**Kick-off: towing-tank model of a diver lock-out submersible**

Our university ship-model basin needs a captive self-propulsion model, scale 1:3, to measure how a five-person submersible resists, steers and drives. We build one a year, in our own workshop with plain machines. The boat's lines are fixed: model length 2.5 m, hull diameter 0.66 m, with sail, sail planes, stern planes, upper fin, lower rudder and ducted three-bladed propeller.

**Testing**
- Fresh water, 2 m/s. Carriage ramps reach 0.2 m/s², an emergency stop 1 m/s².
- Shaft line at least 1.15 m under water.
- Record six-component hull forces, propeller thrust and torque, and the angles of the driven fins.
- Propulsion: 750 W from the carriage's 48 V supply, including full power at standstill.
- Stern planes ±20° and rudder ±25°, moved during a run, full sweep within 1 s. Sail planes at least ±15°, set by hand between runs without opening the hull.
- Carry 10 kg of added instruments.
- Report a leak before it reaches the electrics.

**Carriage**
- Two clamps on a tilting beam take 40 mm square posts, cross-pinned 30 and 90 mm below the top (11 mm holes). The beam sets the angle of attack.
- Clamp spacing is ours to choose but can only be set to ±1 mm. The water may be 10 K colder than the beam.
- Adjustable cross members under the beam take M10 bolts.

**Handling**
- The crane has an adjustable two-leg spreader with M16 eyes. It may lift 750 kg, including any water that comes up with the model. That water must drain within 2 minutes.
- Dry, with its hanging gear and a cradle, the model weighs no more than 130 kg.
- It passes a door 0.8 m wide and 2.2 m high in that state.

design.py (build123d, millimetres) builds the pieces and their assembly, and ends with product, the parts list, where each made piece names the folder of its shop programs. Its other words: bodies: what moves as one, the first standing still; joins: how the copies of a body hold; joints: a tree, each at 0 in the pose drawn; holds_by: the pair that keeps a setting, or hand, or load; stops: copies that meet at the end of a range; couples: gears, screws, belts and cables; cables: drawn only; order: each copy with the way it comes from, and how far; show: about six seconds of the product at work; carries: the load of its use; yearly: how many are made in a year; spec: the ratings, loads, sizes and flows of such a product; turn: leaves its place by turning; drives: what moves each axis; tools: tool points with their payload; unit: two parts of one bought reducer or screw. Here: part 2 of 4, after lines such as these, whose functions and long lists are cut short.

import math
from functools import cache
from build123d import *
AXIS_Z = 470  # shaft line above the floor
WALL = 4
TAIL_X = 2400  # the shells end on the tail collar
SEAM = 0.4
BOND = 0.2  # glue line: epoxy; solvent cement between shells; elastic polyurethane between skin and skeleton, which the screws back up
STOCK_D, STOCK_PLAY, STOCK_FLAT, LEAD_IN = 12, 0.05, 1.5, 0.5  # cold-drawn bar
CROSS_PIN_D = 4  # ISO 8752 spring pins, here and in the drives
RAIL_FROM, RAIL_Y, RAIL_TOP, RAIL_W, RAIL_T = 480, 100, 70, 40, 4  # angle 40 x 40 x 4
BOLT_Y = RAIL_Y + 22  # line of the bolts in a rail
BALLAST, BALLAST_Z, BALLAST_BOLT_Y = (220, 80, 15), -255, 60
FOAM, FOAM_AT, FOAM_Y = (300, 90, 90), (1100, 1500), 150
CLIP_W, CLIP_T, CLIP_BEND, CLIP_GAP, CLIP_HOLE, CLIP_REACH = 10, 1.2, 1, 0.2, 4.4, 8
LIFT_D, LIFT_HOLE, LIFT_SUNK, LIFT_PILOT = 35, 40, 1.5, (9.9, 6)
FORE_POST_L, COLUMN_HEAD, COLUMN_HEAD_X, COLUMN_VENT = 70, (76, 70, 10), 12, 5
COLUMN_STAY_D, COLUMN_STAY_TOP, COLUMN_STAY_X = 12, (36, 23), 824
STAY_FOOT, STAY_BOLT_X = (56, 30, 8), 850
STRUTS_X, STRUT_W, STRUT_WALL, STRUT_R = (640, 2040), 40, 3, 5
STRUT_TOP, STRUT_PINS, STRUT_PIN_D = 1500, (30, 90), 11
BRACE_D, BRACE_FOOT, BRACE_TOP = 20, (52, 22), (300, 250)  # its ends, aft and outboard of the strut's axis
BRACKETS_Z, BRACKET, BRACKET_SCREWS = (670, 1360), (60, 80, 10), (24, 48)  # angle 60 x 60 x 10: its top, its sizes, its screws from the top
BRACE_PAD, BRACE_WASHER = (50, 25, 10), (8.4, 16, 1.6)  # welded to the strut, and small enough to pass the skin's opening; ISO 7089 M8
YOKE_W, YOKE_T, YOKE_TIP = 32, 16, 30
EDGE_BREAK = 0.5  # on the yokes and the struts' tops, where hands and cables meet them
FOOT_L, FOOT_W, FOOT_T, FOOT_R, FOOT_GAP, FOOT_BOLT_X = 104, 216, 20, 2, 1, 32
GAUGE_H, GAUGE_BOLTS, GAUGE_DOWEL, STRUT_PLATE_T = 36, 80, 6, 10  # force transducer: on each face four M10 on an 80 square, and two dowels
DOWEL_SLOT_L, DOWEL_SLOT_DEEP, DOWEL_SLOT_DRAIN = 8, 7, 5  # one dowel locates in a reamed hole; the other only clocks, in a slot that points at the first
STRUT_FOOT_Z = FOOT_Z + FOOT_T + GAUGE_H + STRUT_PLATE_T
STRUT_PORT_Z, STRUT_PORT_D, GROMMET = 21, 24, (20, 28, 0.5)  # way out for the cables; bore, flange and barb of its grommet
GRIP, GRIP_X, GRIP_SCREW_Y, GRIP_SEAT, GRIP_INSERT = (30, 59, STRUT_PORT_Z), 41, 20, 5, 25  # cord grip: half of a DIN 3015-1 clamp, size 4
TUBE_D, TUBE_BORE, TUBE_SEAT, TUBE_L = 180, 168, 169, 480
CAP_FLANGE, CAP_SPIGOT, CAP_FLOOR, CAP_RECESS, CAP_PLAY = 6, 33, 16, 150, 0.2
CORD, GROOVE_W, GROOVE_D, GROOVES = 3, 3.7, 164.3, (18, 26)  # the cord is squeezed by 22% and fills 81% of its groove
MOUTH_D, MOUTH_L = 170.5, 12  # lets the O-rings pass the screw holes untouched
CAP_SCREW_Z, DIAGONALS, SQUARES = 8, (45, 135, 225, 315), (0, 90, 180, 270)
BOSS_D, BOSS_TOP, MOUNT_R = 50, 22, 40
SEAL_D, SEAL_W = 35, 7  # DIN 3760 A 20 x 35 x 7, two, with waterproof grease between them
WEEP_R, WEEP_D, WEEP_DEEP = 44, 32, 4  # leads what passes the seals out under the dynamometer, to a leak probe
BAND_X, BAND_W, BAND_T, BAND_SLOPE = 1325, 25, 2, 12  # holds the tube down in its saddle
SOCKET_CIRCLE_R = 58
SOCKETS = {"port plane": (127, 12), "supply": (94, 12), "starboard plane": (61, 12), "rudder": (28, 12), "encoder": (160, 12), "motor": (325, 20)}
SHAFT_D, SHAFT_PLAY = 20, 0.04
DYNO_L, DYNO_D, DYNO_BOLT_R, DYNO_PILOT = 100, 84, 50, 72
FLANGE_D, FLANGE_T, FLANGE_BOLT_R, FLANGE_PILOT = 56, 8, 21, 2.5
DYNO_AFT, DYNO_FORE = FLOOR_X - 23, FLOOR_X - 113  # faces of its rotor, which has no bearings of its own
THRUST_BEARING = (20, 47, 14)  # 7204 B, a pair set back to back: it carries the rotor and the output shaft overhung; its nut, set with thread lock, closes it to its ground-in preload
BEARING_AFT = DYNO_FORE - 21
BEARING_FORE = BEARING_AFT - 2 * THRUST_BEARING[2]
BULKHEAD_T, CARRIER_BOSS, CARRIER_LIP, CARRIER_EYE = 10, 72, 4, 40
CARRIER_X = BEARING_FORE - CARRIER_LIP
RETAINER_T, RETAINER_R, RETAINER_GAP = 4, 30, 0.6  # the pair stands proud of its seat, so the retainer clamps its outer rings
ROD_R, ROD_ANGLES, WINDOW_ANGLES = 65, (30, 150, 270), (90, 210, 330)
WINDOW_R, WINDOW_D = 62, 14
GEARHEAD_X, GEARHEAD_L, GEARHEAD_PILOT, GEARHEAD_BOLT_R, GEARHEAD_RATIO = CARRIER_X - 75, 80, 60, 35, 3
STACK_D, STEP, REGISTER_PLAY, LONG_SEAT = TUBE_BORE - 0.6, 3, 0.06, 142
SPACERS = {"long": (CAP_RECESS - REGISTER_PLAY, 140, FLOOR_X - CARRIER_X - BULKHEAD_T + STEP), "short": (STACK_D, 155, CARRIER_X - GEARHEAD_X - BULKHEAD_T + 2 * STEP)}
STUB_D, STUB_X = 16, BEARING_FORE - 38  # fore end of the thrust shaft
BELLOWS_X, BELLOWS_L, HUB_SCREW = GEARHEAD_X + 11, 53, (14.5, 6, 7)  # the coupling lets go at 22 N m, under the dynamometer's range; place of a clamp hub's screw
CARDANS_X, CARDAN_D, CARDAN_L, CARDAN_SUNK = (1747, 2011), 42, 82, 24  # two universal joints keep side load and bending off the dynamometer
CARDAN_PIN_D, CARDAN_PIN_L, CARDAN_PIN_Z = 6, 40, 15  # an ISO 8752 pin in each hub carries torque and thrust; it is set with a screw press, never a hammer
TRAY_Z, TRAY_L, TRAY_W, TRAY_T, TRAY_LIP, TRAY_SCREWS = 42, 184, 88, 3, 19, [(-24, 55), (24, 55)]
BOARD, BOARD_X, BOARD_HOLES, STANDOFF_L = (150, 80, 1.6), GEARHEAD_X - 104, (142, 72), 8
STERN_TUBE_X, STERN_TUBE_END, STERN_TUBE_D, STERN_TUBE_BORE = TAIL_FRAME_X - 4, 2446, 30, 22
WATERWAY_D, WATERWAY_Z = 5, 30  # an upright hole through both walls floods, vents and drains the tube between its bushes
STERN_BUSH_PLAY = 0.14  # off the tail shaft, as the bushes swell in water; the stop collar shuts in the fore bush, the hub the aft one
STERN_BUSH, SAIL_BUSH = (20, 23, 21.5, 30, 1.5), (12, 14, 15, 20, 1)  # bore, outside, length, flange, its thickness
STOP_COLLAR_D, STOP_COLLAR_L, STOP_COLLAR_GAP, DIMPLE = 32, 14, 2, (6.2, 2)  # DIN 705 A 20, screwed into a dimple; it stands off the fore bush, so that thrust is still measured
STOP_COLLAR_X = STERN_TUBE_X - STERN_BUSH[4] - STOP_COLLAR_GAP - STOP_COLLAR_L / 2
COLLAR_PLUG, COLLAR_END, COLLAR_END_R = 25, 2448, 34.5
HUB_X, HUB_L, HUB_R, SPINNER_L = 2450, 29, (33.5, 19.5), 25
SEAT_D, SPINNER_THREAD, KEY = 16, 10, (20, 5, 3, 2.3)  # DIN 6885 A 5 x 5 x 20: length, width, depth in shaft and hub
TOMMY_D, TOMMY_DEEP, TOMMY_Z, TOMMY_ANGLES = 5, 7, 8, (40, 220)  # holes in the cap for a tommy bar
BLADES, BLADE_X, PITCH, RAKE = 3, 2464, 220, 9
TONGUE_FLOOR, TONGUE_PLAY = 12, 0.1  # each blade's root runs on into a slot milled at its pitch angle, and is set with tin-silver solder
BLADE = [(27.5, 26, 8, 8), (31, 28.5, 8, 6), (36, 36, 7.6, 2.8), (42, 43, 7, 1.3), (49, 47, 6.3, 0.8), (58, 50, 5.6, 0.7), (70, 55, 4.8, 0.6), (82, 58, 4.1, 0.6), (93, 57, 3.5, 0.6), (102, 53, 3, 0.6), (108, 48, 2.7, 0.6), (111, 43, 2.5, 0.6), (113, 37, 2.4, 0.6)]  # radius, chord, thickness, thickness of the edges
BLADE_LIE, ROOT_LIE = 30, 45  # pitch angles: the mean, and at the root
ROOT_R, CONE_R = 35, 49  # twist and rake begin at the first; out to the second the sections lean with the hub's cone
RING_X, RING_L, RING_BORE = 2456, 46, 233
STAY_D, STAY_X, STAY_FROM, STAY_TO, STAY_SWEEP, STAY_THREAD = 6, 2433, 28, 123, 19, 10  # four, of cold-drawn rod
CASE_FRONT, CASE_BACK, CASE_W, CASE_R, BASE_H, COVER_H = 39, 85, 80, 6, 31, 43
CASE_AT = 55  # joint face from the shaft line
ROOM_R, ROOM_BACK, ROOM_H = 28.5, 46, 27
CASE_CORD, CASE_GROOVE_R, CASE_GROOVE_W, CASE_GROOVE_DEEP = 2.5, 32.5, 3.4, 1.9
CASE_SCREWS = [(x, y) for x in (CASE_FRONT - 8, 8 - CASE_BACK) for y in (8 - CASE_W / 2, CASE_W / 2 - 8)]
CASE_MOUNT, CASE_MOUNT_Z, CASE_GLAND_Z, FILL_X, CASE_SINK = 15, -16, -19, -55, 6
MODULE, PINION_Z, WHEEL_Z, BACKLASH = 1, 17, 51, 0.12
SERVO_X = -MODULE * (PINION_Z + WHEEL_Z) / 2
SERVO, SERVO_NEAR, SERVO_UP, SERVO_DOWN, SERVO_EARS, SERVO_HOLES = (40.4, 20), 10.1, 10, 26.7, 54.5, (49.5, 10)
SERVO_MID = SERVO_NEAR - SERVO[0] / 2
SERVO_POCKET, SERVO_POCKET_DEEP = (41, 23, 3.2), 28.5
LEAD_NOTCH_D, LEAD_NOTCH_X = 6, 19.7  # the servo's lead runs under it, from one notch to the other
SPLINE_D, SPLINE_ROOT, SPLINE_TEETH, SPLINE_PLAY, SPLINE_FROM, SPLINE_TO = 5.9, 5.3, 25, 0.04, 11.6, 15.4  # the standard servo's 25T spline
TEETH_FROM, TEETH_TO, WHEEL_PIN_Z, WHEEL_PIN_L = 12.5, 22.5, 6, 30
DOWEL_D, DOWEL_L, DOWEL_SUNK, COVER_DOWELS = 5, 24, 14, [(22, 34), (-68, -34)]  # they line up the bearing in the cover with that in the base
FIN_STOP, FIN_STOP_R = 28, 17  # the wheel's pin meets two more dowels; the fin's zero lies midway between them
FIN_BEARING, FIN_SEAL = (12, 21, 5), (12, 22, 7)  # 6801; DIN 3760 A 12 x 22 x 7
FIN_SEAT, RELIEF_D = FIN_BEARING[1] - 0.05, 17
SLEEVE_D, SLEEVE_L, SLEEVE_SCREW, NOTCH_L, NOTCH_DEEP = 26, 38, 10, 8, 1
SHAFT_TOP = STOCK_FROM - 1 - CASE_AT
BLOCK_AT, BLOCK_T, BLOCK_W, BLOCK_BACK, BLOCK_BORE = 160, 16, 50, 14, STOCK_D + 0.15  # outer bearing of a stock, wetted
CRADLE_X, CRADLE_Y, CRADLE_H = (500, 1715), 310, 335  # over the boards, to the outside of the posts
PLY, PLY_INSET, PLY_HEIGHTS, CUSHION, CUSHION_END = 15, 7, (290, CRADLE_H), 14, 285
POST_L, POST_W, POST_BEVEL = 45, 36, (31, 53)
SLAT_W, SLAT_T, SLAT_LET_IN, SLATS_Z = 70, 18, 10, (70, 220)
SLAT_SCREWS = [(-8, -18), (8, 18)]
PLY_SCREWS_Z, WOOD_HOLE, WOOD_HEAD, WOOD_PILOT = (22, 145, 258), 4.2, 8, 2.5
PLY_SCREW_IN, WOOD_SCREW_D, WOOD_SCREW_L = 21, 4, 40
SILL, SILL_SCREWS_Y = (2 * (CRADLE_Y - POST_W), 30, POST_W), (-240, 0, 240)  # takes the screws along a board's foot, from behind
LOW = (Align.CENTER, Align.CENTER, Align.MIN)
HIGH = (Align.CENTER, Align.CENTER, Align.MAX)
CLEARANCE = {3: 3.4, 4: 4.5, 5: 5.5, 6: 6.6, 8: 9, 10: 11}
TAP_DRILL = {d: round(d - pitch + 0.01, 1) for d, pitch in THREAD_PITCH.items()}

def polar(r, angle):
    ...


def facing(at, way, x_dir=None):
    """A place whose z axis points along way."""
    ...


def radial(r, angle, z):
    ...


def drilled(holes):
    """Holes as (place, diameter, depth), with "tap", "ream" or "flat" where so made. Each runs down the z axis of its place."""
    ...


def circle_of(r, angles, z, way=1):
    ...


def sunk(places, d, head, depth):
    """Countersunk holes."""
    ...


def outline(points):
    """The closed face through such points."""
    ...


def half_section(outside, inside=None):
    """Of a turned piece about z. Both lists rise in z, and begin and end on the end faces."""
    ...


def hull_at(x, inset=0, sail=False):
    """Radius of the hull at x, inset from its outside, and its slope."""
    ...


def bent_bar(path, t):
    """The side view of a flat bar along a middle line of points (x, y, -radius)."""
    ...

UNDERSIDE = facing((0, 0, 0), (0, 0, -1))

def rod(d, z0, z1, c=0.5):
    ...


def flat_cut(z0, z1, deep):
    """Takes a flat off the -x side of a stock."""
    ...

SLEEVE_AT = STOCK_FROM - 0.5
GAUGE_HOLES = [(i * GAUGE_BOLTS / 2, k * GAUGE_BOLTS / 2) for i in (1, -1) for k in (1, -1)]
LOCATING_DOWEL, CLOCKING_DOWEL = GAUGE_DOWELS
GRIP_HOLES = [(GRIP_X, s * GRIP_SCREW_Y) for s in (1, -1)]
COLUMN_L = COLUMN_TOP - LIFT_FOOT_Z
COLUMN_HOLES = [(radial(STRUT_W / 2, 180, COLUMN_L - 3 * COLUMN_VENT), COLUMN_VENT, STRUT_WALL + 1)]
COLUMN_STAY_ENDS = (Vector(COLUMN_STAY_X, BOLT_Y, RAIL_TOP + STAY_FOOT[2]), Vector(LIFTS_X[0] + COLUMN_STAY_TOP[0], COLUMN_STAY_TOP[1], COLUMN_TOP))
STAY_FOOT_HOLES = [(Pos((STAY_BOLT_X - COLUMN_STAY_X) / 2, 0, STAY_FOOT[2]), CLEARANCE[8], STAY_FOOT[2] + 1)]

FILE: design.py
def square_tube(length, holes):
    with BuildPart() as tube:
        with BuildSketch():
            RectangleRounded(STRUT_W, STRUT_W, STRUT_R)
            RectangleRounded(STRUT_W - 2 * STRUT_WALL, STRUT_W - 2 * STRUT_WALL, STRUT_R - STRUT_WALL, mode=Mode.SUBTRACT)
        extrude(amount=length)
        add(drilled(holes), mode=Mode.SUBTRACT)
    return tube.part


def make_lifting_column():
    # It floods and drains through the hole in the middle of its beam
    return square_tube(COLUMN_L, COLUMN_HOLES)


def make_column_head():
    with BuildPart() as head:
        with BuildSketch():
            with Locations((COLUMN_HEAD_X, 0)):
                RectangleRounded(*COLUMN_HEAD[:2], STRUT_R)
            Circle(round(LIFT_PILOT[0]) / 2, mode=Mode.SUBTRACT)
        extrude(amount=COLUMN_HEAD[2])
    return head.part


def slant(foot, top):
    """Length of a leaning rod, and its angle from upright."""
    return (top - foot).length, (top - foot).get_angle(Vector(0, 0, 1))


def leaning_rod(d, ends):
    """Along z, with both ends mitred to lie on level faces."""
    length, lean = slant(*ends)
    level = Plane.XY.rotated((0, -lean, 0))
    with BuildPart() as bar:
        with Locations((0, 0, length / 2)):
            Cylinder(d / 2, length + 2 * d)
        split(bisect_by=level)
        split(bisect_by=Plane((0, 0, length), z_dir=level.z_dir), keep=Keep.BOTTOM)
    return bar.part


def leaning_pair(foot, top):
    """Places of such a rod to starboard and to port."""
    course = math.degrees(math.atan2(top.Y - foot.Y, top.X - foot.X))
    return [Pos(foot.X, side * foot.Y, foot.Z) * Rot(0, 0, side * course) * Rot(0, slant(foot, top)[1], 0) for side in (1, -1)]


def make_column_stay():
    return leaning_rod(COLUMN_STAY_D, COLUMN_STAY_ENDS)


def make_stay_foot():
    with BuildPart() as foot:
        Box(*STAY_FOOT, align=LOW)
        add(drilled(STAY_FOOT_HOLES), mode=Mode.SUBTRACT)
    return foot.part


def strut_plate_outline():
    with BuildSketch(mode=Mode.PRIVATE) as edge:
        RectangleRounded(FOOT_L + 8, FOOT_L + 8, 14)
        Circle(6, mode=Mode.SUBTRACT)
        with Locations(*GAUGE_HOLES):
            Circle(CLEARANCE[10] / 2, mode=Mode.SUBTRACT)
    return edge.sketch


def make_strut_plate():
    blank = strut_plate_outline()
    with BuildPart() as flange:
        with BuildSketch():
            add(blank)
            with Locations(*GRIP_HOLES):
                Circle(3, mode=Mode.SUBTRACT)
            with Locations(LOCATING_DOWEL):
                Circle(GAUGE_DOWEL / 2, mode=Mode.SUBTRACT)
            with Locations(CLOCKING_DOWEL):
                SlotOverall(DOWEL_SLOT_L, GAUGE_DOWEL, rotation=90, mode=Mode.SUBTRACT)
        extrude(amount=STRUT_PLATE_T)
    return flange.part


STRUT_L = STRUT_TOP - STRUT_FOOT_Z
STRUT_HOLES = [(facing((STRUT_W / 2, 0, STRUT_PORT_Z), (1, 0, 0)), STRUT_PORT_D, STRUT_WALL + 1), *((facing((0, STRUT_W / 2, STRUT_L - z), (0, 1, 0)), STRUT_PIN_D, STRUT_W + 1) for z in STRUT_PINS)]
STRUT_PIN_MOUTHS = [radial(STRUT_W / 2, angle, STRUT_L - z) for z in STRUT_PINS for angle in (90, 270)]
BRACKET_X, PAD_DOWN = STRUT_W / 2 + BRACE_PAD[2], sum(BRACKET_SCREWS) / 2
BRACE_PAD_HOLES = [(Pos(down - PAD_DOWN, 0, BRACE_PAD[2]), 8, BRACE_PAD[2] + 3, "tap") for down in BRACKET_SCREWS]
BRACKET_HOLES = [(radial(BRACKET[2], 0, -down), CLEARANCE[8], BRACKET[2] + 1) for down in BRACKET_SCREWS]
BRACE_ENDS = (Vector(*BRACE_FOOT, BRACKETS_Z[0]), Vector(*BRACE_TOP, BRACKETS_Z[1]))


def make_strut():
    tube = square_tube(STRUT_L, STRUT_HOLES)
    with BuildPart() as strut:
        add(tube)
        chamfer(strut.faces().sort_by(Axis.Z)[-1].edges(), EDGE_BREAK)
        add(sunk(STRUT_PIN_MOUTHS, STRUT_PIN_D, STRUT_PIN_D + 2 * EDGE_BREAK, 1), mode=Mode.SUBTRACT)
    return strut.part


def make_brace_pad():
    with BuildPart() as pad:
        Box(*BRACE_PAD, align=LOW)
        add(drilled(BRACE_PAD_HOLES), mode=Mode.SUBTRACT)
    return pad.part


def make_brace_bracket():
    # The heel of the angle is the y axis
    leg, width, t = BRACKET
    with BuildPart() as bracket:
        with BuildSketch(Plane.XZ):
            Rectangle(leg, t, align=(Align.MIN, Align.MAX))
            Rectangle(t, leg, align=(Align.MIN, Align.MAX))
        extrude(amount=width / 2, both=True)
        add(drilled(BRACKET_HOLES), mode=Mode.SUBTRACT)
    return bracket.part


def make_brace():
    return leaning_rod(BRACE_D, BRACE_ENDS)


def yoke_outline():
    root = Vector(BRACKET_X + BRACKET[0] / 2, 0)
    with BuildSketch(mode=Mode.PRIVATE) as edge:
        for side in (1, -1):
            brace = Vector(BRACE_TOP[0], side * BRACE_TOP[1])
            tip = brace + (brace - root).normalized() * YOKE_TIP
            SlotCenterPoint((root + tip) / 2, tip, YOKE_W)
            with Locations(tip):
                Circle(CLEARANCE[10] / 2, mode=Mode.SUBTRACT)
    return edge.sketch


def make_yoke():
    with BuildPart() as yoke:
        extrude(yoke_outline(), YOKE_T, dir=(0, 0, 1))
        chamfer(yoke.faces().filter_by(Axis.Z).edges(), EDGE_BREAK)
    return yoke.part


def make_ballast():
    with BuildPart() as bar:
        Box(*BALLAST, align=LOW)
        with GridLocations(2 * BALLAST_BOLT_Y, 0, 2, 1):
            Hole(CLEARANCE[8] / 2)
    return bar.part


def make_foam_block():
    with BuildPart() as block:
        Box(*FOAM, align=LOW)
    return block.part


def band_path():
    r, foot = (TUBE_D + BAND_T) / 2, RAIL_TOP + BAND_T / 2
    peak = r / math.cos(math.radians(BAND_SLOPE))
    knee = (peak - foot) / math.tan(math.radians(BAND_SLOPE))
    return [(-RAIL_Y - RAIL_W, foot), (-knee, foot, -10), (0, peak, -r), (knee, foot, -10), (RAIL_Y + RAIL_W, foot)]


BAND_HOLES = [(facing((s * BOLT_Y, RAIL_TOP + BAND_T, 0), (0, 1, 0)), CLEARANCE[6], BAND_T + 1) for s in (1, -1)]


def make_housing_band():
    with BuildPart() as band:
        extrude(bent_bar(band_path(), BAND_T), BAND_W / 2, both=True)
        add(drilled(BAND_HOLES), mode=Mode.SUBTRACT)
    return band.part


# ---------------------------------------------------------------- drive housing: turned pieces lie along z, which points aft, but forward in the fore cap

TUBE = [(TUBE_D / 2, 0, 0.5), (TUBE_D / 2, TUBE_L, 0.5)]
TUBE_END = [(MOUTH_D / 2, 0, 1), (MOUTH_D / 2, MOUTH_L + 0.5), (TUBE_SEAT / 2, MOUTH_L + 3.5), (TUBE_SEAT / 2, CAP_SPIGOT + 2), (TUBE_BORE / 2, CAP_SPIGOT + 3)]
TUBE_INSIDE = [*TUBE_END, *((r, TUBE_L - z, *c) for r, z, *c in TUBE_END[::-1])]
TUBE_SCREWS = [radial(TUBE_D / 2, a, z) for z in (CAP_SCREW_Z, TUBE_L - CAP_SCREW_Z) for a in DIAGONALS]
TUBE_HOLES = [(place, CLEARANCE[5], 8) for place in TUBE_SCREWS]
SPIGOT_R, NECK_R = (TUBE_SEAT - CAP_PLAY) / 2, (MOUTH_D - CAP_PLAY) / 2
FORE_CAP = [(SPIGOT_R, -CAP_SPIGOT, 1), (SPIGOT_R, -MOUTH_L - 1), (NECK_R, -MOUTH_L), (NECK_R, 0), (TUBE_D / 2, 0, 0.5), (TUBE_D / 2, CAP_FLANGE, 0.5)]
FORE_CAP_INSIDE = [(CAP_RECESS / 2, -CAP_SPIGOT, 1), (CAP_RECESS / 2, -CAP_FLOOR), (0, -CAP_FLOOR), (0, CAP_FLANGE)]
AFT_CAP = [*FORE_CAP, (BOSS_D / 2, CAP_FLANGE), (BOSS_D / 2, BOSS_TOP, 1)]
SEAL_FLOOR = BOSS_TOP - 2 * SEAL_W - 0.5
AFT_CAP_INSIDE = [*FORE_CAP_INSIDE[:2], (DYNO_PILOT / 2, -CAP_FLOOR, 0.5), (DYNO_PILOT / 2, 2.5 - CAP_FLOOR), (SHAFT_D / 2 + 1, 2.5 - CAP_FLOOR, 0.5), (SHAFT_D / 2 + 1, SEAL_FLOOR), (SEAL_D / 2, SEAL_FLOOR), (SEAL_D / 2, BOSS_TOP, 0.5)]
RIM_HOLES = [(radial(NECK_R, a, -CAP_SCREW_Z), 5, 13, "tap") for a in DIAGONALS]
SOCKET_SEATS = {name: Pos(*polar(SOCKET_CIRCLE_R, 180 - angle), CAP_FLANGE) for name, (angle, _) in SOCKETS.items()}
FORE_CAP_HOLES = [*RIM_HOLES, *(hole for name, (_, m) in SOCKETS.items() for hole in [(SOCKET_SEATS[name], m, 11, "tap"), (SOCKET_SEATS[name], TAP_DRILL[m], CAP_FLANGE + CAP_FLOOR + 1)])]
WEEP_POCKET = (facing((0, -WEEP_R, -CAP_FLOOR), (0, 0, -1)), WEEP_D, WEEP_DEEP)
AFT_CAP_HOLES = [*RIM_HOLES, *((p, 6, 12, "tap") for p in circle_of(MOUNT_R, DIAGONALS, CAP_FLANGE) + circle_of(ROD_R, ROD_ANGLES, -CAP_FLOOR, -1)), *((p, 5, 10, "tap") for p in circle_of(DYNO_BOLT_R, DIAGONALS, -CAP_FLOOR, -1))]
CAP_GROOVES = [(GROOVE_D / 2, -z - GROOVE_W / 2, GROOVE_W) for z in GROOVES]


def turned(outside, inside=None, holes=(), grooves=()):
    """A turned piece, with outer grooves as (root radius, from z, width), and its drilled holes."""
    with BuildPart() as part:
        revolve(half_section(outside, inside), Axis.Z)
        for r, z, w in grooves:
            with BuildSketch(Plane.XZ):
                with Locations((r, z)):
                    Rectangle(10, w, align=Align.MIN)
            revolve(axis=Axis.Z, mode=Mode.SUBTRACT)
        if holes:
            add(drilled(holes), mode=Mode.SUBTRACT)
    return part.part


def make_housing_tube():
    return turned(TUBE, TUBE_INSIDE, TUBE_HOLES)


def make_fore_cap():
    return turned(FORE_CAP, FORE_CAP_INSIDE, FORE_CAP_HOLES, CAP_GROOVES)


def make_aft_cap():
    return turned(AFT_CAP, AFT_CAP_INSIDE, [*AFT_CAP_HOLES, WEEP_POCKET], CAP_GROOVES)


def spacer(kind):
    """Its outside, its inside, and the holes through which a key reaches the coupling's screws."""
    d, bore, length = SPACERS[kind]
    if kind == "long":
        return rod(d, 0, length), [(LONG_SEAT / 2, 0, 0.5), (LONG_SEAT / 2, STEP + 1), (bore / 2, STEP + 2), (bore / 2, length, 0.5)], []
    start = BELLOWS_X - (GEARHEAD_X + BULKHEAD_T - STEP)
    keys = [(facing((HUB_SCREW[0], d / 2, start + z), (0, 1, 0)), 16, 12, "flat") for z in (HUB_SCREW[2], BELLOWS_L - HUB_SCREW[2])]
    return rod(d, 0, length), rod(bore, 0, length), keys


def make_long_spacer():
    return turned(*spacer("long"))


def make_short_spacer():
    return turned(*spacer("short"))


PASSAGES = [*((p, CLEARANCE[6], BULKHEAD_T + 1) for p in circle_of(ROD_R, ROD_ANGLES, BULKHEAD_T)), *((p, WINDOW_D, BULKHEAD_T + 1) for p in circle_of(WINDOW_R, WINDOW_ANGLES, BULKHEAD_T))]
CARRIER_L = BEARING_AFT - RETAINER_GAP - CARRIER_X
SHORT_STEP_R, LONG_STEP_R = (SPACERS["short"][1] - REGISTER_PLAY) / 2, (LONG_SEAT - REGISTER_PLAY) / 2
CARRIER = [(SHORT_STEP_R, 0, 0.5), (SHORT_STEP_R, STEP), *rod(STACK_D, STEP, BULKHEAD_T - STEP), (LONG_STEP_R, BULKHEAD_T - STEP), (LONG_STEP_R, BULKHEAD_T, 0.5), (CARRIER_BOSS / 2, BULKHEAD_T), (CARRIER_BOSS / 2, CARRIER_L, 0.5)]
CARRIER_INSIDE = [(CARRIER_EYE / 2, 0, 0.5), (CARRIER_EYE / 2, CARRIER_LIP), (THRUST_BEARING[1] / 2, CARRIER_LIP), (THRUST_BEARING[1] / 2, CARRIER_L, 0.5)]
CARRIER_HOLES = [*PASSAGES, *((p, 4, 10, "tap") for p in circle_of(RETAINER_R, WINDOW_ANGLES, CARRIER_L))]
BULKHEAD = [*rod(STACK_D, 0, BULKHEAD_T - STEP, 1), (SHORT_STEP_R, BULKHEAD_T - STEP), (SHORT_STEP_R, BULKHEAD_T, 0.5)]
PILOT_DEEP, BULKHEAD_EYE = 3.5, 44
BULKHEAD_INSIDE = [(GEARHEAD_PILOT / 2, 0, 0.5), (GEARHEAD_PILOT / 2, PILOT_DEEP), *rod(BULKHEAD_EYE, PILOT_DEEP, BULKHEAD_T)]
BULKHEAD_HOLES = [*PASSAGES, *((p, CLEARANCE[6], BULKHEAD_T + 1) for p in circle_of(GEARHEAD_BOLT_R, DIAGONALS, BULKHEAD_T)), *((Pos(*spot, BULKHEAD_T), 4, BULKHEAD_T + 2, "tap") for spot in TRAY_SCREWS)]


def make_bearing_carrier():
    return turned(CARRIER, CARRIER_INSIDE, CARRIER_HOLES)


def make_motor_bulkhead():
    return turned(BULKHEAD, BULKHEAD_INSIDE, BULKHEAD_HOLES)


def make_bearing_retainer():
    with BuildPart() as ring:
        with BuildSketch():
            Circle(CARRIER_BOSS / 2 + 2)
            Circle(CARRIER_EYE / 2, mode=Mode.SUBTRACT)
            with Locations(*[polar(RETAINER_R, a) for a in WINDOW_ANGLES]):
                Circle(CLEARANCE[4] / 2, mode=Mode.SUBTRACT)
        extrude(amount=RETAINER_T)
    return ring.part


SEAT_FROM, SEAT_TO, THRUST_L = BEARING_FORE - STUB_X, BEARING_AFT - STUB_X, DYNO_FORE - STUB_X
THRUST_THREAD = (SHAFT_D, 1, SEAT_FROM - 14, SEAT_FROM - 2)  # M20 x 1, from, to
THRUST_RELIEF = [(SHAFT_D / 2 - 0.8, THRUST_THREAD[3], 2.5)]
JOURNAL = SHAFT_D - SHAFT_PLAY
THRUST_SHAFT = [(STUB_D / 2, 0, 0.5), (STUB_D / 2, THRUST_THREAD[2]), (SHAFT_D / 2, THRUST_THREAD[2], 1), (SHAFT_D / 2, SEAT_TO), (13, SEAT_TO, 0.5), (13, THRUST_L - FLANGE_T), *rod(FLANGE_D, THRUST_L - FLANGE_T, THRUST_L), (JOURNAL / 2, THRUST_L), (JOURNAL / 2, THRUST_L + FLANGE_PILOT, 0.5)]
THRUST_HOLES = [(p, CLEARANCE[5], FLANGE_T + 1) for p in circle_of(FLANGE_BOLT_R, DIAGONALS, THRUST_L)]
OUTPUT_L, CHROME = CARDANS_X[0] + CARDAN_SUNK - DYNO_AFT, 0.02  # the seals run on hard chrome
OUTPUT_SHAFT = [(JOURNAL / 2 - CHROME, -FLANGE_PILOT, 0.5), (JOURNAL / 2 - CHROME, 0), *rod(FLANGE_D, 0, FLANGE_T), (JOURNAL / 2, FLANGE_T, -2), (JOURNAL / 2, OUTPUT_L, 1.2)]
OUTPUT_SHAFT_HOLES = [(p, CLEARANCE[5], FLANGE_T + 1) for p in circle_of(FLANGE_BOLT_R, DIAGONALS, 0, -1)]
OUTPUT_PIN_HOLES = [(radial(SHAFT_D / 2, 90, CARDANS_X[0] + CARDAN_PIN_Z - DYNO_AFT), CARDAN_PIN_D, SHAFT_D + 1)]  # deburred, and taped over while the seals go on
CARDAN_SHAFT_X = CARDANS_X[0] + CARDAN_L - CARDAN_SUNK
CARDAN_SHAFT = rod(JOURNAL, 0, CARDANS_X[1] + CARDAN_SUNK - CARDAN_SHAFT_X, 1.2)
PIN_FROM_END = CARDAN_SUNK - CARDAN_PIN_Z
CARDAN_SHAFT_HOLES = [(radial(SHAFT_D / 2, 90, z), CARDAN_PIN_D, SHAFT_D + 1) for z in (PIN_FROM_END, CARDAN_SHAFT[1][1] - PIN_FROM_END)]


def make_thrust_shaft():
    return turned(THRUST_SHAFT, None, THRUST_HOLES, THRUST_RELIEF)


def make_cardan_shaft():
    return turned(CARDAN_SHAFT, None, CARDAN_SHAFT_HOLES)


def make_output_shaft():
    return turned(OUTPUT_SHAFT, None, OUTPUT_SHAFT_HOLES + OUTPUT_PIN_HOLES)


BOARD_SPOTS = [(i * BOARD_HOLES[0] / 2, k * BOARD_HOLES[1] / 2) for i in (1, -1) for k in (1, -1)]
STANDOFF_D = 4.2


def make_board_tray():
    # The lip bears on the motor bulkhead at x = 0
    with BuildPart() as tray:
        extrude(Plane.XZ * bent_bar([(-TRAY_L, TRAY_T / 2), (-TRAY_T / 2, TRAY_T / 2, -1.5 * TRAY_T), (-TRAY_T / 2, TRAY_LIP)], TRAY_T), TRAY_W / 2, both=True)
        add(drilled([(Pos(BOARD_X - GEARHEAD_X + x, y, TRAY_T), STANDOFF_D, TRAY_T) for x, y in BOARD_SPOTS]), mode=Mode.SUBTRACT)
        add(drilled([(facing((0, y, z - TRAY_Z), (1, 0, 0)), CLEARANCE[4], TRAY_T) for y, z in TRAY_SCREWS]), mode=Mode.SUBTRACT)
    return tray.part


def make_board():
    with BuildPart() as board:
        with BuildSketch():
            Rectangle(*BOARD[:2])
            with Locations(*BOARD_SPOTS):
                Circle(1.6, mode=Mode.SUBTRACT)
        extrude(amount=BOARD[2])
    return board.part


# ---------------------------------------------------------------- tail: z points aft

STERN_TUBE_L = STERN_TUBE_END - STERN_TUBE_X
STERN_TUBE = rod(STERN_TUBE_D, 0, STERN_TUBE_L)
STERN_TUBE_INSIDE = [(STERN_BUSH[1] / 2, 0, 0.5), (STERN_BUSH[1] / 2, 22), (STERN_TUBE_BORE / 2, 23), (STERN_TUBE_BORE / 2, STERN_TUBE_L - 23), (STERN_BUSH[1] / 2, STERN_TUBE_L - 22), (STERN_BUSH[1] / 2, STERN_TUBE_L, 0.5)]
STERN_TUBE_HOLES = [(radial(STERN_TUBE_D / 2, 90, WATERWAY_Z), WATERWAY_D, STERN_TUBE_D + 1)]
COLLAR_L, COLLAR_RECESS, COLLAR_BORE = COLLAR_END - TAIL_X, 84, STERN_TUBE_D + 0.2
PLUG_R = [round(hull_at(x, WALL)[0] - BOND, 1) for x in (TAIL_X + 2 - COLLAR_PLUG, TAIL_X + SEAM)]
COLLAR_R = round(hull_at(TAIL_X + 1)[0], 1)
COLLAR = [(PLUG_R[0], -COLLAR_PLUG, 0.5), (PLUG_R[0], 2 - COLLAR_PLUG), (PLUG_R[1], SEAM), (COLLAR_R, SEAM), (COLLAR_R, 1), (COLLAR_END_R, COLLAR_L)]
COLLAR_INSIDE = [(COLLAR_RECESS / 2, -COLLAR_PLUG, 1), (COLLAR_RECESS / 2, 0), (COLLAR_BORE / 2, 0, 1), (COLLAR_BORE / 2, COLLAR_L)]
STAY_L = round((STAY_TO - STAY_FROM) / math.cos(math.radians(STAY_SWEEP)))
STAY, STAY_SUNK = rod(STAY_D, 0, STAY_L, 0.6), 13


def stays(x):
    """The inner ends of the four stays, seen from a piece whose origin is at x."""
    return [Rot(0, 0, a) * Pos(STAY_FROM, 0, STAY_X - x) * Rot(0, 90 - STAY_SWEEP, 0) for a in SQUARES]


COLLAR_HOLES = [(place * Pos(0, 0, STAY_SUNK), STAY_D, STAY_SUNK + 2, "tap") for place in stays(TAIL_X)]
RING = [(RING_BORE / 2 + 9, 0, -2), (RING_BORE / 2 + 9, 9, -60), (RING_BORE / 2 + 2.5, RING_L)]
RING_INSIDE = [(RING_BORE / 2 + 4.5, 0, -2), (RING_BORE / 2, 12, -25), (RING_BORE / 2, RING_L)]
RING_HOLES = [(place * Pos(0, 0, STAY_L + 5), STAY_D + 0.2, 18) for place in stays(RING_X)]
HUB, HUB_INSIDE = [(HUB_R[0], 0), (HUB_R[0], 0.6), (HUB_R[1], HUB_L)], rod(SEAT_D, 0, HUB_L)
BLADE_ANGLES = [60 + 360 * k / BLADES for k in range(BLADES)]
BLADE_SEATS = [Rot(0, 0, a) * facing((TONGUE_FLOOR, 0, BLADE_X - HUB_X), (1, 0, 0), (0, *polar(1, ROOT_LIE))) for a in BLADE_ANGLES]
BLADE_SLOT = (BLADE[0][1] + TONGUE_PLAY, BLADE[0][2] + TONGUE_PLAY)
SPINNER = [(HUB_R[1], 0), (HUB_R[1], 0.6), (12, 14, -30), (1.5, SPINNER_L, -2.5)]
SPINNER_HOLES = [(facing((0, 0, 0), (0, 0, -1)), SPINNER_THREAD, 16, "tap")]
SPINNER_SLOPE = (SPINNER[1][0] - SPINNER[2][0]) / (SPINNER[2][1] - SPINNER[1][1])
TOMMY_R = HUB_R[1] - SPINNER_SLOPE * (TOMMY_Z - SPINNER[1][1])

TOMMY_HOLES = [(facing((*polar(TOMMY_R, a), TOMMY_Z), (*polar(1, a), SPINNER_SLOPE)), TOMMY_D, TOMMY_DEEP, "flat") for a in TOMMY_ANGLES]  # square to the flank, so the bar swings clear of the ring
SEAT_END = HUB_L - 0.5
TAIL_THREAD = (SPINNER_THREAD, 1.5, SEAT_END + 2.5, HUB_L + 13.5)
TAIL_JOURNAL, TAIL_STEP = SHAFT_D - STERN_BUSH_PLAY, STOP_COLLAR_X + STOP_COLLAR_L / 2 - HUB_X  # ahead of the step the shaft fits the collar and the joint's hub
TAIL_SHAFT = [(JOURNAL / 2, CARDANS_X[1] + CARDAN_L - CARDAN_SUNK - HUB_X, 1.2), (JOURNAL / 2, TAIL_STEP), (TAIL_JOURNAL / 2, TAIL_STEP), (TAIL_JOURNAL / 2, 0, 0.3), (SEAT_D / 2 - 0.01, 0), (SEAT_D / 2 - 0.01, SEAT_END, 0.5), (SPINNER_THREAD / 2, SEAT_END), (SPINNER_THREAD / 2, TAIL_THREAD[3], 1)]
TAIL_RELIEF = [(SPINNER_THREAD / 2 - 1.1, SEAT_END, 2.5)]
TAIL_SHAFT_HOLES = [(radial(SHAFT_D / 2, 0, TAIL_SHAFT[0][1] + PIN_FROM_END), CARDAN_PIN_D, SHAFT_D + 1), (radial(SHAFT_D / 2, 0, STOP_COLLAR_X - HUB_X), *DIMPLE, "flat")]
KEY_SEAT = facing((SEAT_D / 2 - KEY[2], 0, HUB_L / 2), (1, 0, 0), (0, 0, 1))


def make_stern_tube():
    return turned(STERN_TUBE, STERN_TUBE_INSIDE, STERN_TUBE_HOLES)


def make_tail_collar():
    return turned(COLLAR, COLLAR_INSIDE, COLLAR_HOLES)


def make_stay():
    return turned(STAY)


def make_ring():
    return turned(RING, RING_INSIDE, RING_HOLES)


def make_spinner():
    # It is the propeller's nut; the key, not this thread, carries the torque
    return turned(SPINNER, None, SPINNER_HOLES + TOMMY_HOLES)


def make_tail_shaft():
    # The seat is stepped down to leave the small hub room for its blade roots
    with BuildPart() as shaft:
        add(turned(TAIL_SHAFT, None, TAIL_SHAFT_HOLES, TAIL_RELIEF))
        with BuildSketch(Plane(KEY_SEAT)):
            SlotOverall(KEY[0], KEY[1])
        extrude(amount=KEY[1], mode=Mode.SUBTRACT)
    return shaft.part


def make_hub():
    with BuildPart() as hub:
        add(turned(HUB, HUB_INSIDE))
        for seat in BLADE_SEATS:
            with BuildSketch(Plane(seat)):
                SlotOverall(*BLADE_SLOT)
            extrude(amount=HUB_R[0], mode=Mode.SUBTRACT)
        Box(SEAT_D / 2 + KEY[3], KEY[1], HUB_L, align=(Align.MIN, Align.CENTER, Align.MIN), mode=Mode.SUBTRACT)
    return hub.part


def blade_section(r, chord, thick, edge):
    """A flat face aft and a round back, as on a Kaplan blade in a duct. At the root its edges are as thick as its middle."""
    lie = (math.degrees(math.atan(PITCH / (2 * math.pi * r))) if r > ROOT_R else ROOT_LIE) - BLADE_LIE
    astern = Vector(0, *polar(1, 90 - BLADE_LIE))
    plane = Plane(origin=Vector(r, 0, 0) + astern * max(r - ROOT_R, 0) * math.tan(math.radians(RAKE)), x_dir=(0, *polar(1, lie)), z_dir=(1, 0, 0))
    lean = (HUB_R[0] - HUB_R[1]) / HUB_L * max(CONE_R - r, 0) / (CONE_R - BLADE[0][0])
    half, rise, face = (chord - edge) / 2, thick - edge, thick / 2
    slope = 2 * math.degrees(math.atan(rise / half))

    def spot(u, v):
        p = plane.from_local_coords((u, v))
        return p - Vector(lean * p.dot(astern), 0, 0)

    def rim(side, angle, out=1):
        u, v = polar(out * edge / 2, angle)
        return spot(side * (half + u), face - edge / 2 + v)

    def arc(side, a, b):
        weight = math.cos(math.radians(b - a) / 2)
        return Edge.make_bezier(rim(side, a), rim(side, (a + b) / 2, 1 / weight), rim(side, b), weights=[1, weight, 1])

    u, v = polar(edge / 2, slope - 90)
    crown = spot(0, face - edge / 2 + v - (half + u) * math.tan(math.radians(slope)))
    back = Edge.make_bezier(rim(1, slope - 90), crown, rim(-1, slope - 90))
    return Face(Wire([Edge.make_line(rim(-1, 90), rim(1, 90)), arc(1, 90, slope / 2), arc(1, slope / 2, slope - 90), back, arc(-1, slope - 90, slope / 2), arc(-1, slope / 2, 90)]))


def make_blade():
    # Right-handed, of constant pitch; x is the radius. Its sections are flat, not wrapped on cylinders
    sections = [blade_section(*row) for row in BLADE]
    with BuildPart() as blade:
        loft(sections)
        extrude(blade.faces().filter_by(GeomType.PLANE).sort_by(Axis.X)[0], BLADE[0][0], dir=(-1, 0, 0))
        split(bisect_by=Plane.YZ.offset(TONGUE_FLOOR))
    return blade.part


# ---------------------------------------------------------------- fin actuator

EAR_SCREWS = [(SERVO_X + SERVO_MID + i * SERVO_HOLES[0] / 2, k * SERVO_HOLES[1] / 2) for i in (1, -1) for k in (1, -1)]
LEAD_NOTCHES = [(SERVO_X + SERVO_MID + s * LEAD_NOTCH_X, 0) for s in (1, -1)]
CASE_GLAND = facing((-CASE_BACK, 0, CASE_GLAND_Z), (-1, 0, 0))
FIN_STOPS = [polar(FIN_STOP_R, 90 + s * (FIN_STOP + math.degrees(math.asin((CROSS_PIN_D + DOWEL_D) / 2 / FIN_STOP_R)))) for s in (-1, 1)]
DOWEL_ROOM = DOWEL_L - DOWEL_SUNK + 1


def mount_holes(z):
    return [(facing((CASE_FRONT, k * CASE_MOUNT, z), (1, 0, 0)), 6, 16, "tap") for k in (1, -1)]


BASE_TAPS = [*((Pos(*spot), 5, 15, "tap") for spot in CASE_SCREWS), *((Pos(*spot), 4, 11, "tap") for spot in EAR_SCREWS)]
BASE_END_HOLES = [*mount_holes(CASE_MOUNT_Z), (CASE_GLAND, 12, 9, "tap"), (CASE_GLAND, TAP_DRILL[12], 21)]


def case_outline():
    with BuildSketch(mode=Mode.PRIVATE) as edge:
        with Locations(((CASE_FRONT - CASE_BACK) / 2, 0)):
            RectangleRounded(CASE_FRONT + CASE_BACK, CASE_W, CASE_R)
    return edge.sketch


def racetrack(r):
    with BuildSketch(mode=Mode.PRIVATE) as track:
        SlotCenterPoint((-ROOM_BACK / 2, 0), (0, 0), 2 * r)
    return track.sketch


def make_actuator_base():
    with BuildPart() as base:
        extrude(case_outline(), -BASE_H)
        extrude(racetrack(CASE_GROOVE_R + CASE_GROOVE_W / 2) - racetrack(CASE_GROOVE_R - CASE_GROOVE_W / 2), CASE_GROOVE_DEEP, dir=(0, 0, -1), mode=Mode.SUBTRACT)
        with BuildSketch():
            with Locations((SERVO_X + SERVO_MID, 0)):
                RectangleRounded(*SERVO_POCKET)
            with Locations(*LEAD_NOTCHES):
                Circle(LEAD_NOTCH_D / 2)
        extrude(amount=-SERVO_POCKET_DEEP, mode=Mode.SUBTRACT)
        Cylinder(FIN_SEAT / 2, FIN_BEARING[2], align=HIGH, mode=Mode.SUBTRACT)
        Cylinder(RELIEF_D / 2, FIN_BEARING[2] + 1.5, align=HIGH, mode=Mode.SUBTRACT)
        add(drilled([(Pos(*spot), DOWEL_D, DOWEL_SUNK, "ream") for spot in COVER_DOWELS + FIN_STOPS]), mode=Mode.SUBTRACT)
        add(drilled(BASE_TAPS + BASE_END_HOLES), mode=Mode.SUBTRACT)
    return base.part


COVER_TOP = [(Pos(0, 0, COVER_H), FIN_SEAL[1], FIN_SEAL[2]), *((Pos(*spot, COVER_H), 9.5, CASE_SINK) for spot in CASE_SCREWS)]
FILL_HOLE = (Pos(FILL_X, 0, COVER_H), 6, COVER_H - ROOM_H + 2, "tap")


def make_actuator_cover():
    with BuildPart() as cover:
        extrude(case_outline(), COVER_H)
        extrude(racetrack(ROOM_R), ROOM_H, mode=Mode.SUBTRACT)
        for d, h in ((FIN_SEAT, ROOM_H + FIN_BEARING[2]), (RELIEF_D, ROOM_H + FIN_BEARING[2] + 1), (STOCK_D + 1, COVER_H)):
            Cylinder(d / 2, h, align=LOW, mode=Mode.SUBTRACT)
        with Locations(*CASE_SCREWS):
            Cylinder(CLEARANCE[5] / 2, COVER_H, align=LOW, mode=Mode.SUBTRACT)
        add(drilled([(Pos(*spot) * UNDERSIDE, DOWEL_D, DOWEL_ROOM, "ream") for spot in COVER_DOWELS]), mode=Mode.SUBTRACT)
        add(drilled([*COVER_TOP, FILL_HOLE]), mode=Mode.SUBTRACT)
    return cover.part


def gear_outline(teeth):
    """Involute teeth of 20 degrees, one of them on +x."""
    pitch = MODULE * teeth / 2
    base, tip, root = pitch * math.cos(math.radians(20)), pitch + MODULE, pitch - 1.25 * MODULE

    def half(r):
        a = math.acos(min(base / r, 1))
        return math.degrees((math.pi * MODULE / 2 - BACKLASH / 2) / (2 * pitch) + math.tan(math.radians(20)) - math.radians(20) - math.tan(a) + a)

    start, edges = max(base, root), []
    for k in range(teeth):
        mid, step = 360 * k / teeth, 360 / teeth
        for side in (-1, 1):
            flank = [polar(r, mid + side * half(r)) for r in (start, (start + tip) / 2, tip)]
            edges.append(Edge.make_three_point_arc(*flank))
            if root < base:
                edges.append(Edge.make_line(polar(root, mid + side * half(root)), flank[0]))
        edges.append(Edge.make_three_point_arc(*(polar(tip, mid + a) for a in (-half(tip), 0, half(tip)))))
        edges.append(Edge.make_three_point_arc(*(polar(root, mid + a) for a in (half(root), step / 2, step - half(root)))))
    return Face(Wire(edges))


def geared(outside, inside, teeth, holes=()):
    blank, toothed = turned(outside, inside, holes), gear_outline(teeth)
    with BuildPart() as gear:
        add(blank)
        with BuildSketch(Plane.XY.offset(TEETH_FROM - 1)):
            Circle(MODULE * (teeth / 2 + 2))
            add(toothed, mode=Mode.SUBTRACT)
        extrude(amount=TEETH_TO - TEETH_FROM + 2, mode=Mode.SUBTRACT)
    return gear.part


WHEEL_HUB, WHEEL_NOSE, WHEEL_L = 22, 14.6, ROOM_H - 0.1
WHEEL = [(WHEEL_NOSE / 2, 0), (WHEEL_NOSE / 2, 0.8), (WHEEL_HUB / 2, 0.8), (WHEEL_HUB / 2, TEETH_FROM), *rod(MODULE * (WHEEL_Z + 2), TEETH_FROM, TEETH_TO, 0.3), (WHEEL_HUB / 2, TEETH_TO), (WHEEL_HUB / 2, WHEEL_L - 0.8), (WHEEL_NOSE / 2, WHEEL_L - 0.8), (WHEEL_NOSE / 2, WHEEL_L)]
WHEEL_INSIDE = rod(STOCK_D + 0.02, 0, WHEEL_L, 0.3)
WHEEL_HOLES = [(radial(WHEEL_HUB / 2, 90, WHEEL_PIN_Z), CROSS_PIN_D, WHEEL_HUB + 1)]
PINION_FROM, PINION_TO, PINION_WEB = TEETH_FROM - 0.5, TEETH_TO + 0.5, 2
PINION = rod(MODULE * (PINION_Z + 2), PINION_FROM, PINION_TO, 0.3)
PINION_INSIDE = [(SPLINE_ROOT / 2, PINION_FROM, 0.3), (SPLINE_ROOT / 2, SPLINE_TO), (CLEARANCE[3] / 2, SPLINE_TO), (CLEARANCE[3] / 2, SPLINE_TO + PINION_WEB), (3.25, SPLINE_TO + PINION_WEB), (3.25, PINION_TO)]
ACTUATOR_SHAFT = rod(STOCK_D, -FIN_BEARING[2], SHAFT_TOP, 0.9)
ACTUATOR_FLAT = (SLEEVE_AT - CASE_AT - SLEEVE_SCREW - NOTCH_L / 2, SLEEVE_AT - CASE_AT - SLEEVE_SCREW + NOTCH_L / 2, NOTCH_DEEP)
ACTUATOR_SHAFT_HOLES = [(radial(STOCK_D / 2, 90, WHEEL_PIN_Z), CROSS_PIN_D, STOCK_D + 1)]
SLEEVE, SLEEVE_INSIDE = rod(SLEEVE_D, -SLEEVE_L / 2, SLEEVE_L / 2, 1), rod(STOCK_D + 0.02, -SLEEVE_L / 2, SLEEVE_L / 2)
SLEEVE_HOLES = [(radial(SLEEVE_D / 2, 180, k * SLEEVE_SCREW), 6, 10, "tap") for k in (-1, 1)]


def make_wheel():
    return geared(WHEEL, WHEEL_INSIDE, WHEEL_Z, WHEEL_HOLES)


def spline(play=0):
    return [polar(((SPLINE_ROOT if k % 2 else SPLINE_D) + play) / 2, 180 * k / SPLINE_TEETH) for k in range(2 * SPLINE_TEETH)]


def make_pinion():
    blank = geared(PINION, PINION_INSIDE, PINION_Z)
    with BuildPart() as pinion:
        add(blank)
        with BuildSketch(Plane.XY.offset(PINION_FROM)):
            Polygon(*spline(SPLINE_PLAY), align=None)
        extrude(amount=SPLINE_TO - PINION_FROM, mode=Mode.SUBTRACT)
    return pinion.part


def make_actuator_shaft():
    with BuildPart() as shaft:
        add(turned(ACTUATOR_SHAFT, None, ACTUATOR_SHAFT_HOLES))
        add(flat_cut(*ACTUATOR_FLAT), mode=Mode.SUBTRACT)
    return shaft.part


def make_stock_sleeve():
    return turned(SLEEVE, SLEEVE_INSIDE, SLEEVE_HOLES)


BLOCK_EDGE = [(CASE_FRONT, 0), (CASE_FRONT, BLOCK_W / 2), (CASE_FRONT - 22, BLOCK_W / 2, -8), (-BLOCK_BACK, 10, -10), (-BLOCK_BACK, -10, -10), (CASE_FRONT - 22, -BLOCK_W / 2, -8), (CASE_FRONT, -BLOCK_W / 2), (CASE_FRONT, 0)]


def make_stock_bearing():
    with BuildPart() as block:
        extrude(outline(BLOCK_EDGE), BLOCK_T, dir=(0, 0, 1))
        Cylinder(BLOCK_BORE / 2, BLOCK_T, align=LOW, mode=Mode.SUBTRACT)
        add(drilled(mount_holes(BLOCK_T / 2)), mode=Mode.SUBTRACT)
    return block.part


# ---------------------------------------------------------------- cradle

SADDLES_X = (CRADLE_X[0], CRADLE_X[1] - PLY)
POSTS_X = (CRADLE_X[0] + PLY + POST_L / 2, CRADLE_X[1] - PLY - POST_L / 2)
SLAT_L = CRADLE_X[1] - CRADLE_X[0] - 2 * PLY
PLY_SCREWS = [Pos(s * (CRADLE_Y - PLY_SCREW_IN), z, PLY) for s in (1, -1) for z in PLY_SCREWS_Z] + [Pos(y, SILL[1] / 2, PLY) for y in SILL_SCREWS_Y]
SILL_PILOTS = [(Pos(y, 0), WOOD_PILOT, WOOD_SCREW_L - PLY) for y in SILL_SCREWS_Y]
SLAT_HOLES = [Pos(s * (SLAT_L - POST_L) / 2 + x, y, SLAT_T) for s in (1, -1) for x, y in SLAT_SCREWS]


def saddle_r(end):
    return round(min(hull_at(SADDLES_X[end] + k)[0] for k in (0, PLY)) + CUSHION)


def saddle_board(end):
    with BuildPart() as board:
        with BuildSketch():
            Rectangle(2 * (CRADLE_Y - PLY_INSET), PLY_HEIGHTS[end], align=(Align.CENTER, Align.MIN))
            with Locations((0, AXIS_Z)):
                Circle(saddle_r(end), mode=Mode.SUBTRACT)
        extrude(amount=PLY)
        with Locations(*PLY_SCREWS):
            CounterSinkHole(WOOD_HOLE / 2, WOOD_HEAD / 2, counter_sink_angle=90)
    return board.part


def cushion(end):
    with BuildPart() as pad:
        with BuildSketch() as side:
            with Locations((0, AXIS_Z)):
                Circle(saddle_r(end))
                Circle(saddle_r(end) - CUSHION, mode=Mode.SUBTRACT)
            Rectangle(1000, PLY_HEIGHTS[end], align=(Align.CENTER, Align.MIN), mode=Mode.INTERSECT)
            if end:  # the aft one runs out over the top of its board
                with Locations((0, PLY_HEIGHTS[end])):
                    Rectangle(2 * CUSHION_END, CUSHION, align=(Align.CENTER, Align.MIN))
                with Locations((0, AXIS_Z)):
                    Circle(saddle_r(end) - CUSHION, mode=Mode.SUBTRACT)
                fillet(side.vertices().group_by(Axis.Y)[-1], CUSHION / 2)
        extrude(amount=PLY)
    return pad.part


def make_fore_saddle():
    return saddle_board(0)


def make_aft_saddle():
    return saddle_board(1)


def make_fore_cushion():
    return cushion(0)


def make_aft_cushion():
    return cushion(1)


# A post's outer face is y = 0; it has pilot holes on both edges, so that one piece serves both sides
POST_PILOTS = [*((facing((x, -SLAT_LET_IN, z - y), (0, 1, 0)), WOOD_PILOT, POST_W - SLAT_LET_IN + 1) for z in SLATS_Z for x, y in SLAT_SCREWS), *((facing((s * POST_L / 2, -PLY_SCREW_IN, z), (s, 0, 0)), WOOD_PILOT, WOOD_SCREW_L - PLY) for z in PLY_SCREWS_Z for s in (1, -1))]


def post(bevel):
    with BuildPart() as part:
        with BuildSketch(Plane.YZ):
            top = [(POST_BEVEL[0] - POST_W, CRADLE_H), (-POST_W, CRADLE_H - POST_BEVEL[1])] if bevel else [(-POST_W, CRADLE_H)]
            Polygon((0, 0), (0, CRADLE_H), *top, (-POST_W, 0), align=None)
            with Locations(*[(0, z) for z in SLATS_Z]):
                Rectangle(2 * SLAT_LET_IN, SLAT_W + 0.2, mode=Mode.SUBTRACT)
        extrude(amount=POST_L / 2, both=True)
        add(drilled(POST_PILOTS), mode=Mode.SUBTRACT)
    return part.part


def make_fore_post():
    return post(True)


def make_aft_post():
    return post(False)


def make_sill():
    with BuildPart() as sill:
        Box(*SILL, align=HIGH)
        add(drilled(SILL_PILOTS), mode=Mode.SUBTRACT)
    return sill.part


def make_slat():
    with BuildPart() as slat:
        Box(SLAT_L, SLAT_W, SLAT_T, align=LOW)
        with Locations(*SLAT_HOLES):
            CounterSinkHole(WOOD_HOLE / 2, WOOD_HEAD / 2, counter_sink_angle=90)
    return slat.part


# ---------------------------------------------------------------- bought parts

HEADS = {3: (5.5, 2.5), 4: (7, 3), 5: (8.5, 4), 6: (10, 5), 8: (13, 6), 10: (16, 8)}  # ISO 4762: head, key
NUTS = {6: (10, 5.2, 7), 8: (13, 6.8, 9.2), 20: (30, 10, 10)}  # across flats, height of the hexagon, height with the nylon ring


def socket_screw(side, key, top, deep):
    with BuildPart() as screw:
        revolve(half_section(side), Axis.Z)
        with BuildSketch(Plane.XY.offset(top)):
            RegularPolygon(key / 2, 6, major_radius=False)
        extrude(amount=-deep, mode=Mode.SUBTRACT)
    return screw.part


@cache
def make_cap_screw(m, length):
    head, key = HEADS[m]
    return socket_screw([(m / 2, -length, m / 10), (m / 2, 0), (head / 2, 0), (head / 2, m, m / 10)], key, m, 0.55 * m)


def make_seam_screw():
    return socket_screw([(2, -10, 0.4), (2, -2.48), (4.48, 0)], 2.5, 0, 1.8)


def make_button_screw():
    return socket_screw([(2.5, -16, 0.6), (2.5, 0), (4.75, 0), (4.75, 0.4), (3.8, 1.9, -3), (2, 2.75)], 3, 2.75, 1.7)


def make_set_screw(m, length):
    return socket_screw(rod(m, -length, 0, 0.5), m / 2, 0, m / 2)


def cross_screw(side, d):
    with BuildPart() as screw:
        revolve(half_section(side), Axis.Z)
        with Locations((0, 0, side[-1][1])):
            for w, h in ((d, 0.9), (0.9, d)):
                Box(w, h, 0.4 * d, align=HIGH, mode=Mode.SUBTRACT)
    return screw.part


def make_wood_screw(d, length):
    return cross_screw([(0.15, -length), (d / 2, 1.2 * d - length), (d / 2, -d / 2), (d, 0)], d)


def make_clip_screw():
    return cross_screw([(2, -8, 0.45), (2, 0), (4, 0), (4, 1.4), (3.5, 2.5, -2), (2.4, 3.1)], 4)


def hexagon(flats, z, h, bore):
    with BuildPart(mode=Mode.PRIVATE) as part:
        revolve(half_section(rod(1.156 * flats, z, z + h, 0.08 * flats), sleeve_of(bore, z, z + h)), Axis.Z)
        with BuildSketch(Plane.XY.offset(z)):
            RegularPolygon(flats / 2, 6, major_radius=False)
        extrude(amount=h, mode=Mode.INTERSECT)
    return part.part


def sleeve_of(d, z0, z1):
    return [(d / 2, z0), (d / 2, z1)]


def make_nut(m):
    flats, high, top = NUTS[m]
    body = hexagon(flats, 0, high, m)
    with BuildPart() as nut:
        add(body)
        if top > high:
            revolve(half_section([(0.47 * flats, high), (0.4 * flats, top)], sleeve_of(m, high, top)), Axis.Z)
    return nut.part


def make_tube(bore, d, z0, z1):
    return turned(sleeve_of(d, z0, z1), sleeve_of(bore, z0, z1))


def make_spring_pin(d, length):
    # Drawn as it sits in its hole; it is a good tenth larger when free
    r, wall = d / 2, d / 5
    with BuildPart() as pin:
        with Locations((0, 0, -length / 2)):
            Cylinder(r, length)
            chamfer(pin.edges().filter_by(GeomType.CIRCLE), wall / 2)
            Cylinder(r - wall, length, mode=Mode.SUBTRACT)
        with Locations((0, -r, -length / 2)):
            Box(0.12 * d, d, length, mode=Mode.SUBTRACT)
    return pin.part


STOP_COLLAR_TAP = (radial(STOP_COLLAR_D / 2, 90, 0), 6, (STOP_COLLAR_D - SHAFT_D) / 2 + 1)


def make_stop_collar():
    ends = (-STOP_COLLAR_L / 2, STOP_COLLAR_L / 2)
    return turned(rod(STOP_COLLAR_D, *ends), rod(SHAFT_D, *ends), [STOP_COLLAR_TAP])


def make_p_clip(d):
    # Its screw is on the z axis, and the cable runs along y
    r, bend, x = (d + CLIP_T) / 2, CLIP_BEND + CLIP_T / 2, -d / 2 - CLIP_REACH
    low, middle, high = CLIP_T / 2, r + CLIP_T / 2, 1.5 * CLIP_T + CLIP_GAP
    fall = math.degrees(math.asin((middle - high - bend) / (r + bend)))
    knee = x + polar(r + bend, fall)[0]
    with BuildPart() as band:
        with BuildLine(Plane.XZ) as path:
            Line((CLIP_W / 2, low), (x, low))
            CenterArc((x, middle), r, -90, -270 - fall)
            CenterArc((knee, high + bend), bend, 180 - fall, 90 + fall)
            Line((knee, high), (CLIP_W / 2, high))
        with BuildSketch(Plane(origin=(CLIP_W / 2, 0, low), x_dir=(0, 1, 0), z_dir=(-1, 0, 0))):
            Rectangle(CLIP_W, CLIP_T)
        sweep(path=path.line)
        Cylinder(CLIP_HOLE / 2, CLIP_W, mode=Mode.SUBTRACT)
        fillet(band.edges().filter_by(Axis.Z).group_by(Axis.X)[-1], 0.4 * CLIP_W)
    return band.part


def make_bonded_lip():
    return turned([(4.1, 0), (4.1, 1)], [(3.75, 0), (3.7, -0.15), (3.55, -0.15), (3.35, 0.3), (3.35, 0.7), (3.55, 1.15), (3.7, 1.15), (3.75, 1)])


def make_cord_grip():
    # One half; z = 0 is the split, and the cables run along x
    with BuildPart() as half:
        Box(*GRIP, align=LOW)
        Cylinder(GRIP_INSERT / 2, GRIP[0], rotation=(0, 90, 0), mode=Mode.SUBTRACT)
        with Locations((0, GRIP_SCREW_Y, GRIP[2]), (0, -GRIP_SCREW_Y, GRIP[2])):
            CounterBoreHole(CLEARANCE[6] / 2, 5.5, GRIP[2] - GRIP_SEAT)
    return half.part


def make_grip_insert(bore):
    return make_tube(bore, GRIP_INSERT, -GRIP[0] / 2, GRIP[0] / 2)


def make_bearing_ring(size, outer):
    bore, d, w = size
    middle = bore + 0.35 * (d - bore)
    return turned(rod(d, 0, w, 0.06 * w), sleeve_of(middle + 0.25, 0, w)) if outer else turned(sleeve_of(middle - 0.25, 0, w), rod(bore, 0, w, 0.06 * w))


def make_bush(bore, d, length, flange, t):
    return turned([(d / 2, t - length, 0.4), (d / 2, 0), (flange / 2, 0), (flange / 2, t)], sleeve_of(bore + 0.02, t - length, t))


def make_lip_seal(d, outer, w):
    # Its open side, with the spring, faces +z; the lip is drawn into its shaft, and the rim as pressed in
    r, o = d / 2, outer / 2
    with BuildPart() as seal:
        with BuildSketch(Plane.XZ):
            Polygon((r + 1.5, 0), (o - 0.5, 0), (o, 0.7), (o, w), (o - 1.8, w), (o - 1.8, 2), (r + 2.1, 2), (r + 2.5, w - 0.4), (r + 1.4, w - 0.4), (r - 0.2, 0.72 * w), (r + 1.4, 2), align=None)
        revolve(axis=Axis.Z)
    return seal.part


def make_cap_o_ring():
    with BuildPart() as ring:
        Torus((GROOVE_D + TUBE_SEAT) / 4, CORD / 2)
    return ring.part


def make_case_o_ring():
    # Drawn as it lies in its groove
    track = racetrack(CASE_GROOVE_R).wire()
    with BuildPart() as ring:
        with BuildSketch(Plane(origin=track @ 0, z_dir=track % 0)):
            Circle(CASE_CORD / 2)
        sweep(path=track)
    return ring.part


GLAND = (6, 14, 19, 6.5)  # M12 elbow: thread length, spanner, length of the outlet, cable
GLAND_NECK, GLAND_BEND = 5, 13
GLAND_OUTLET = facing((GLAND_BEND, 0, GLAND_NECK + GLAND_BEND), (1, 0, 0))
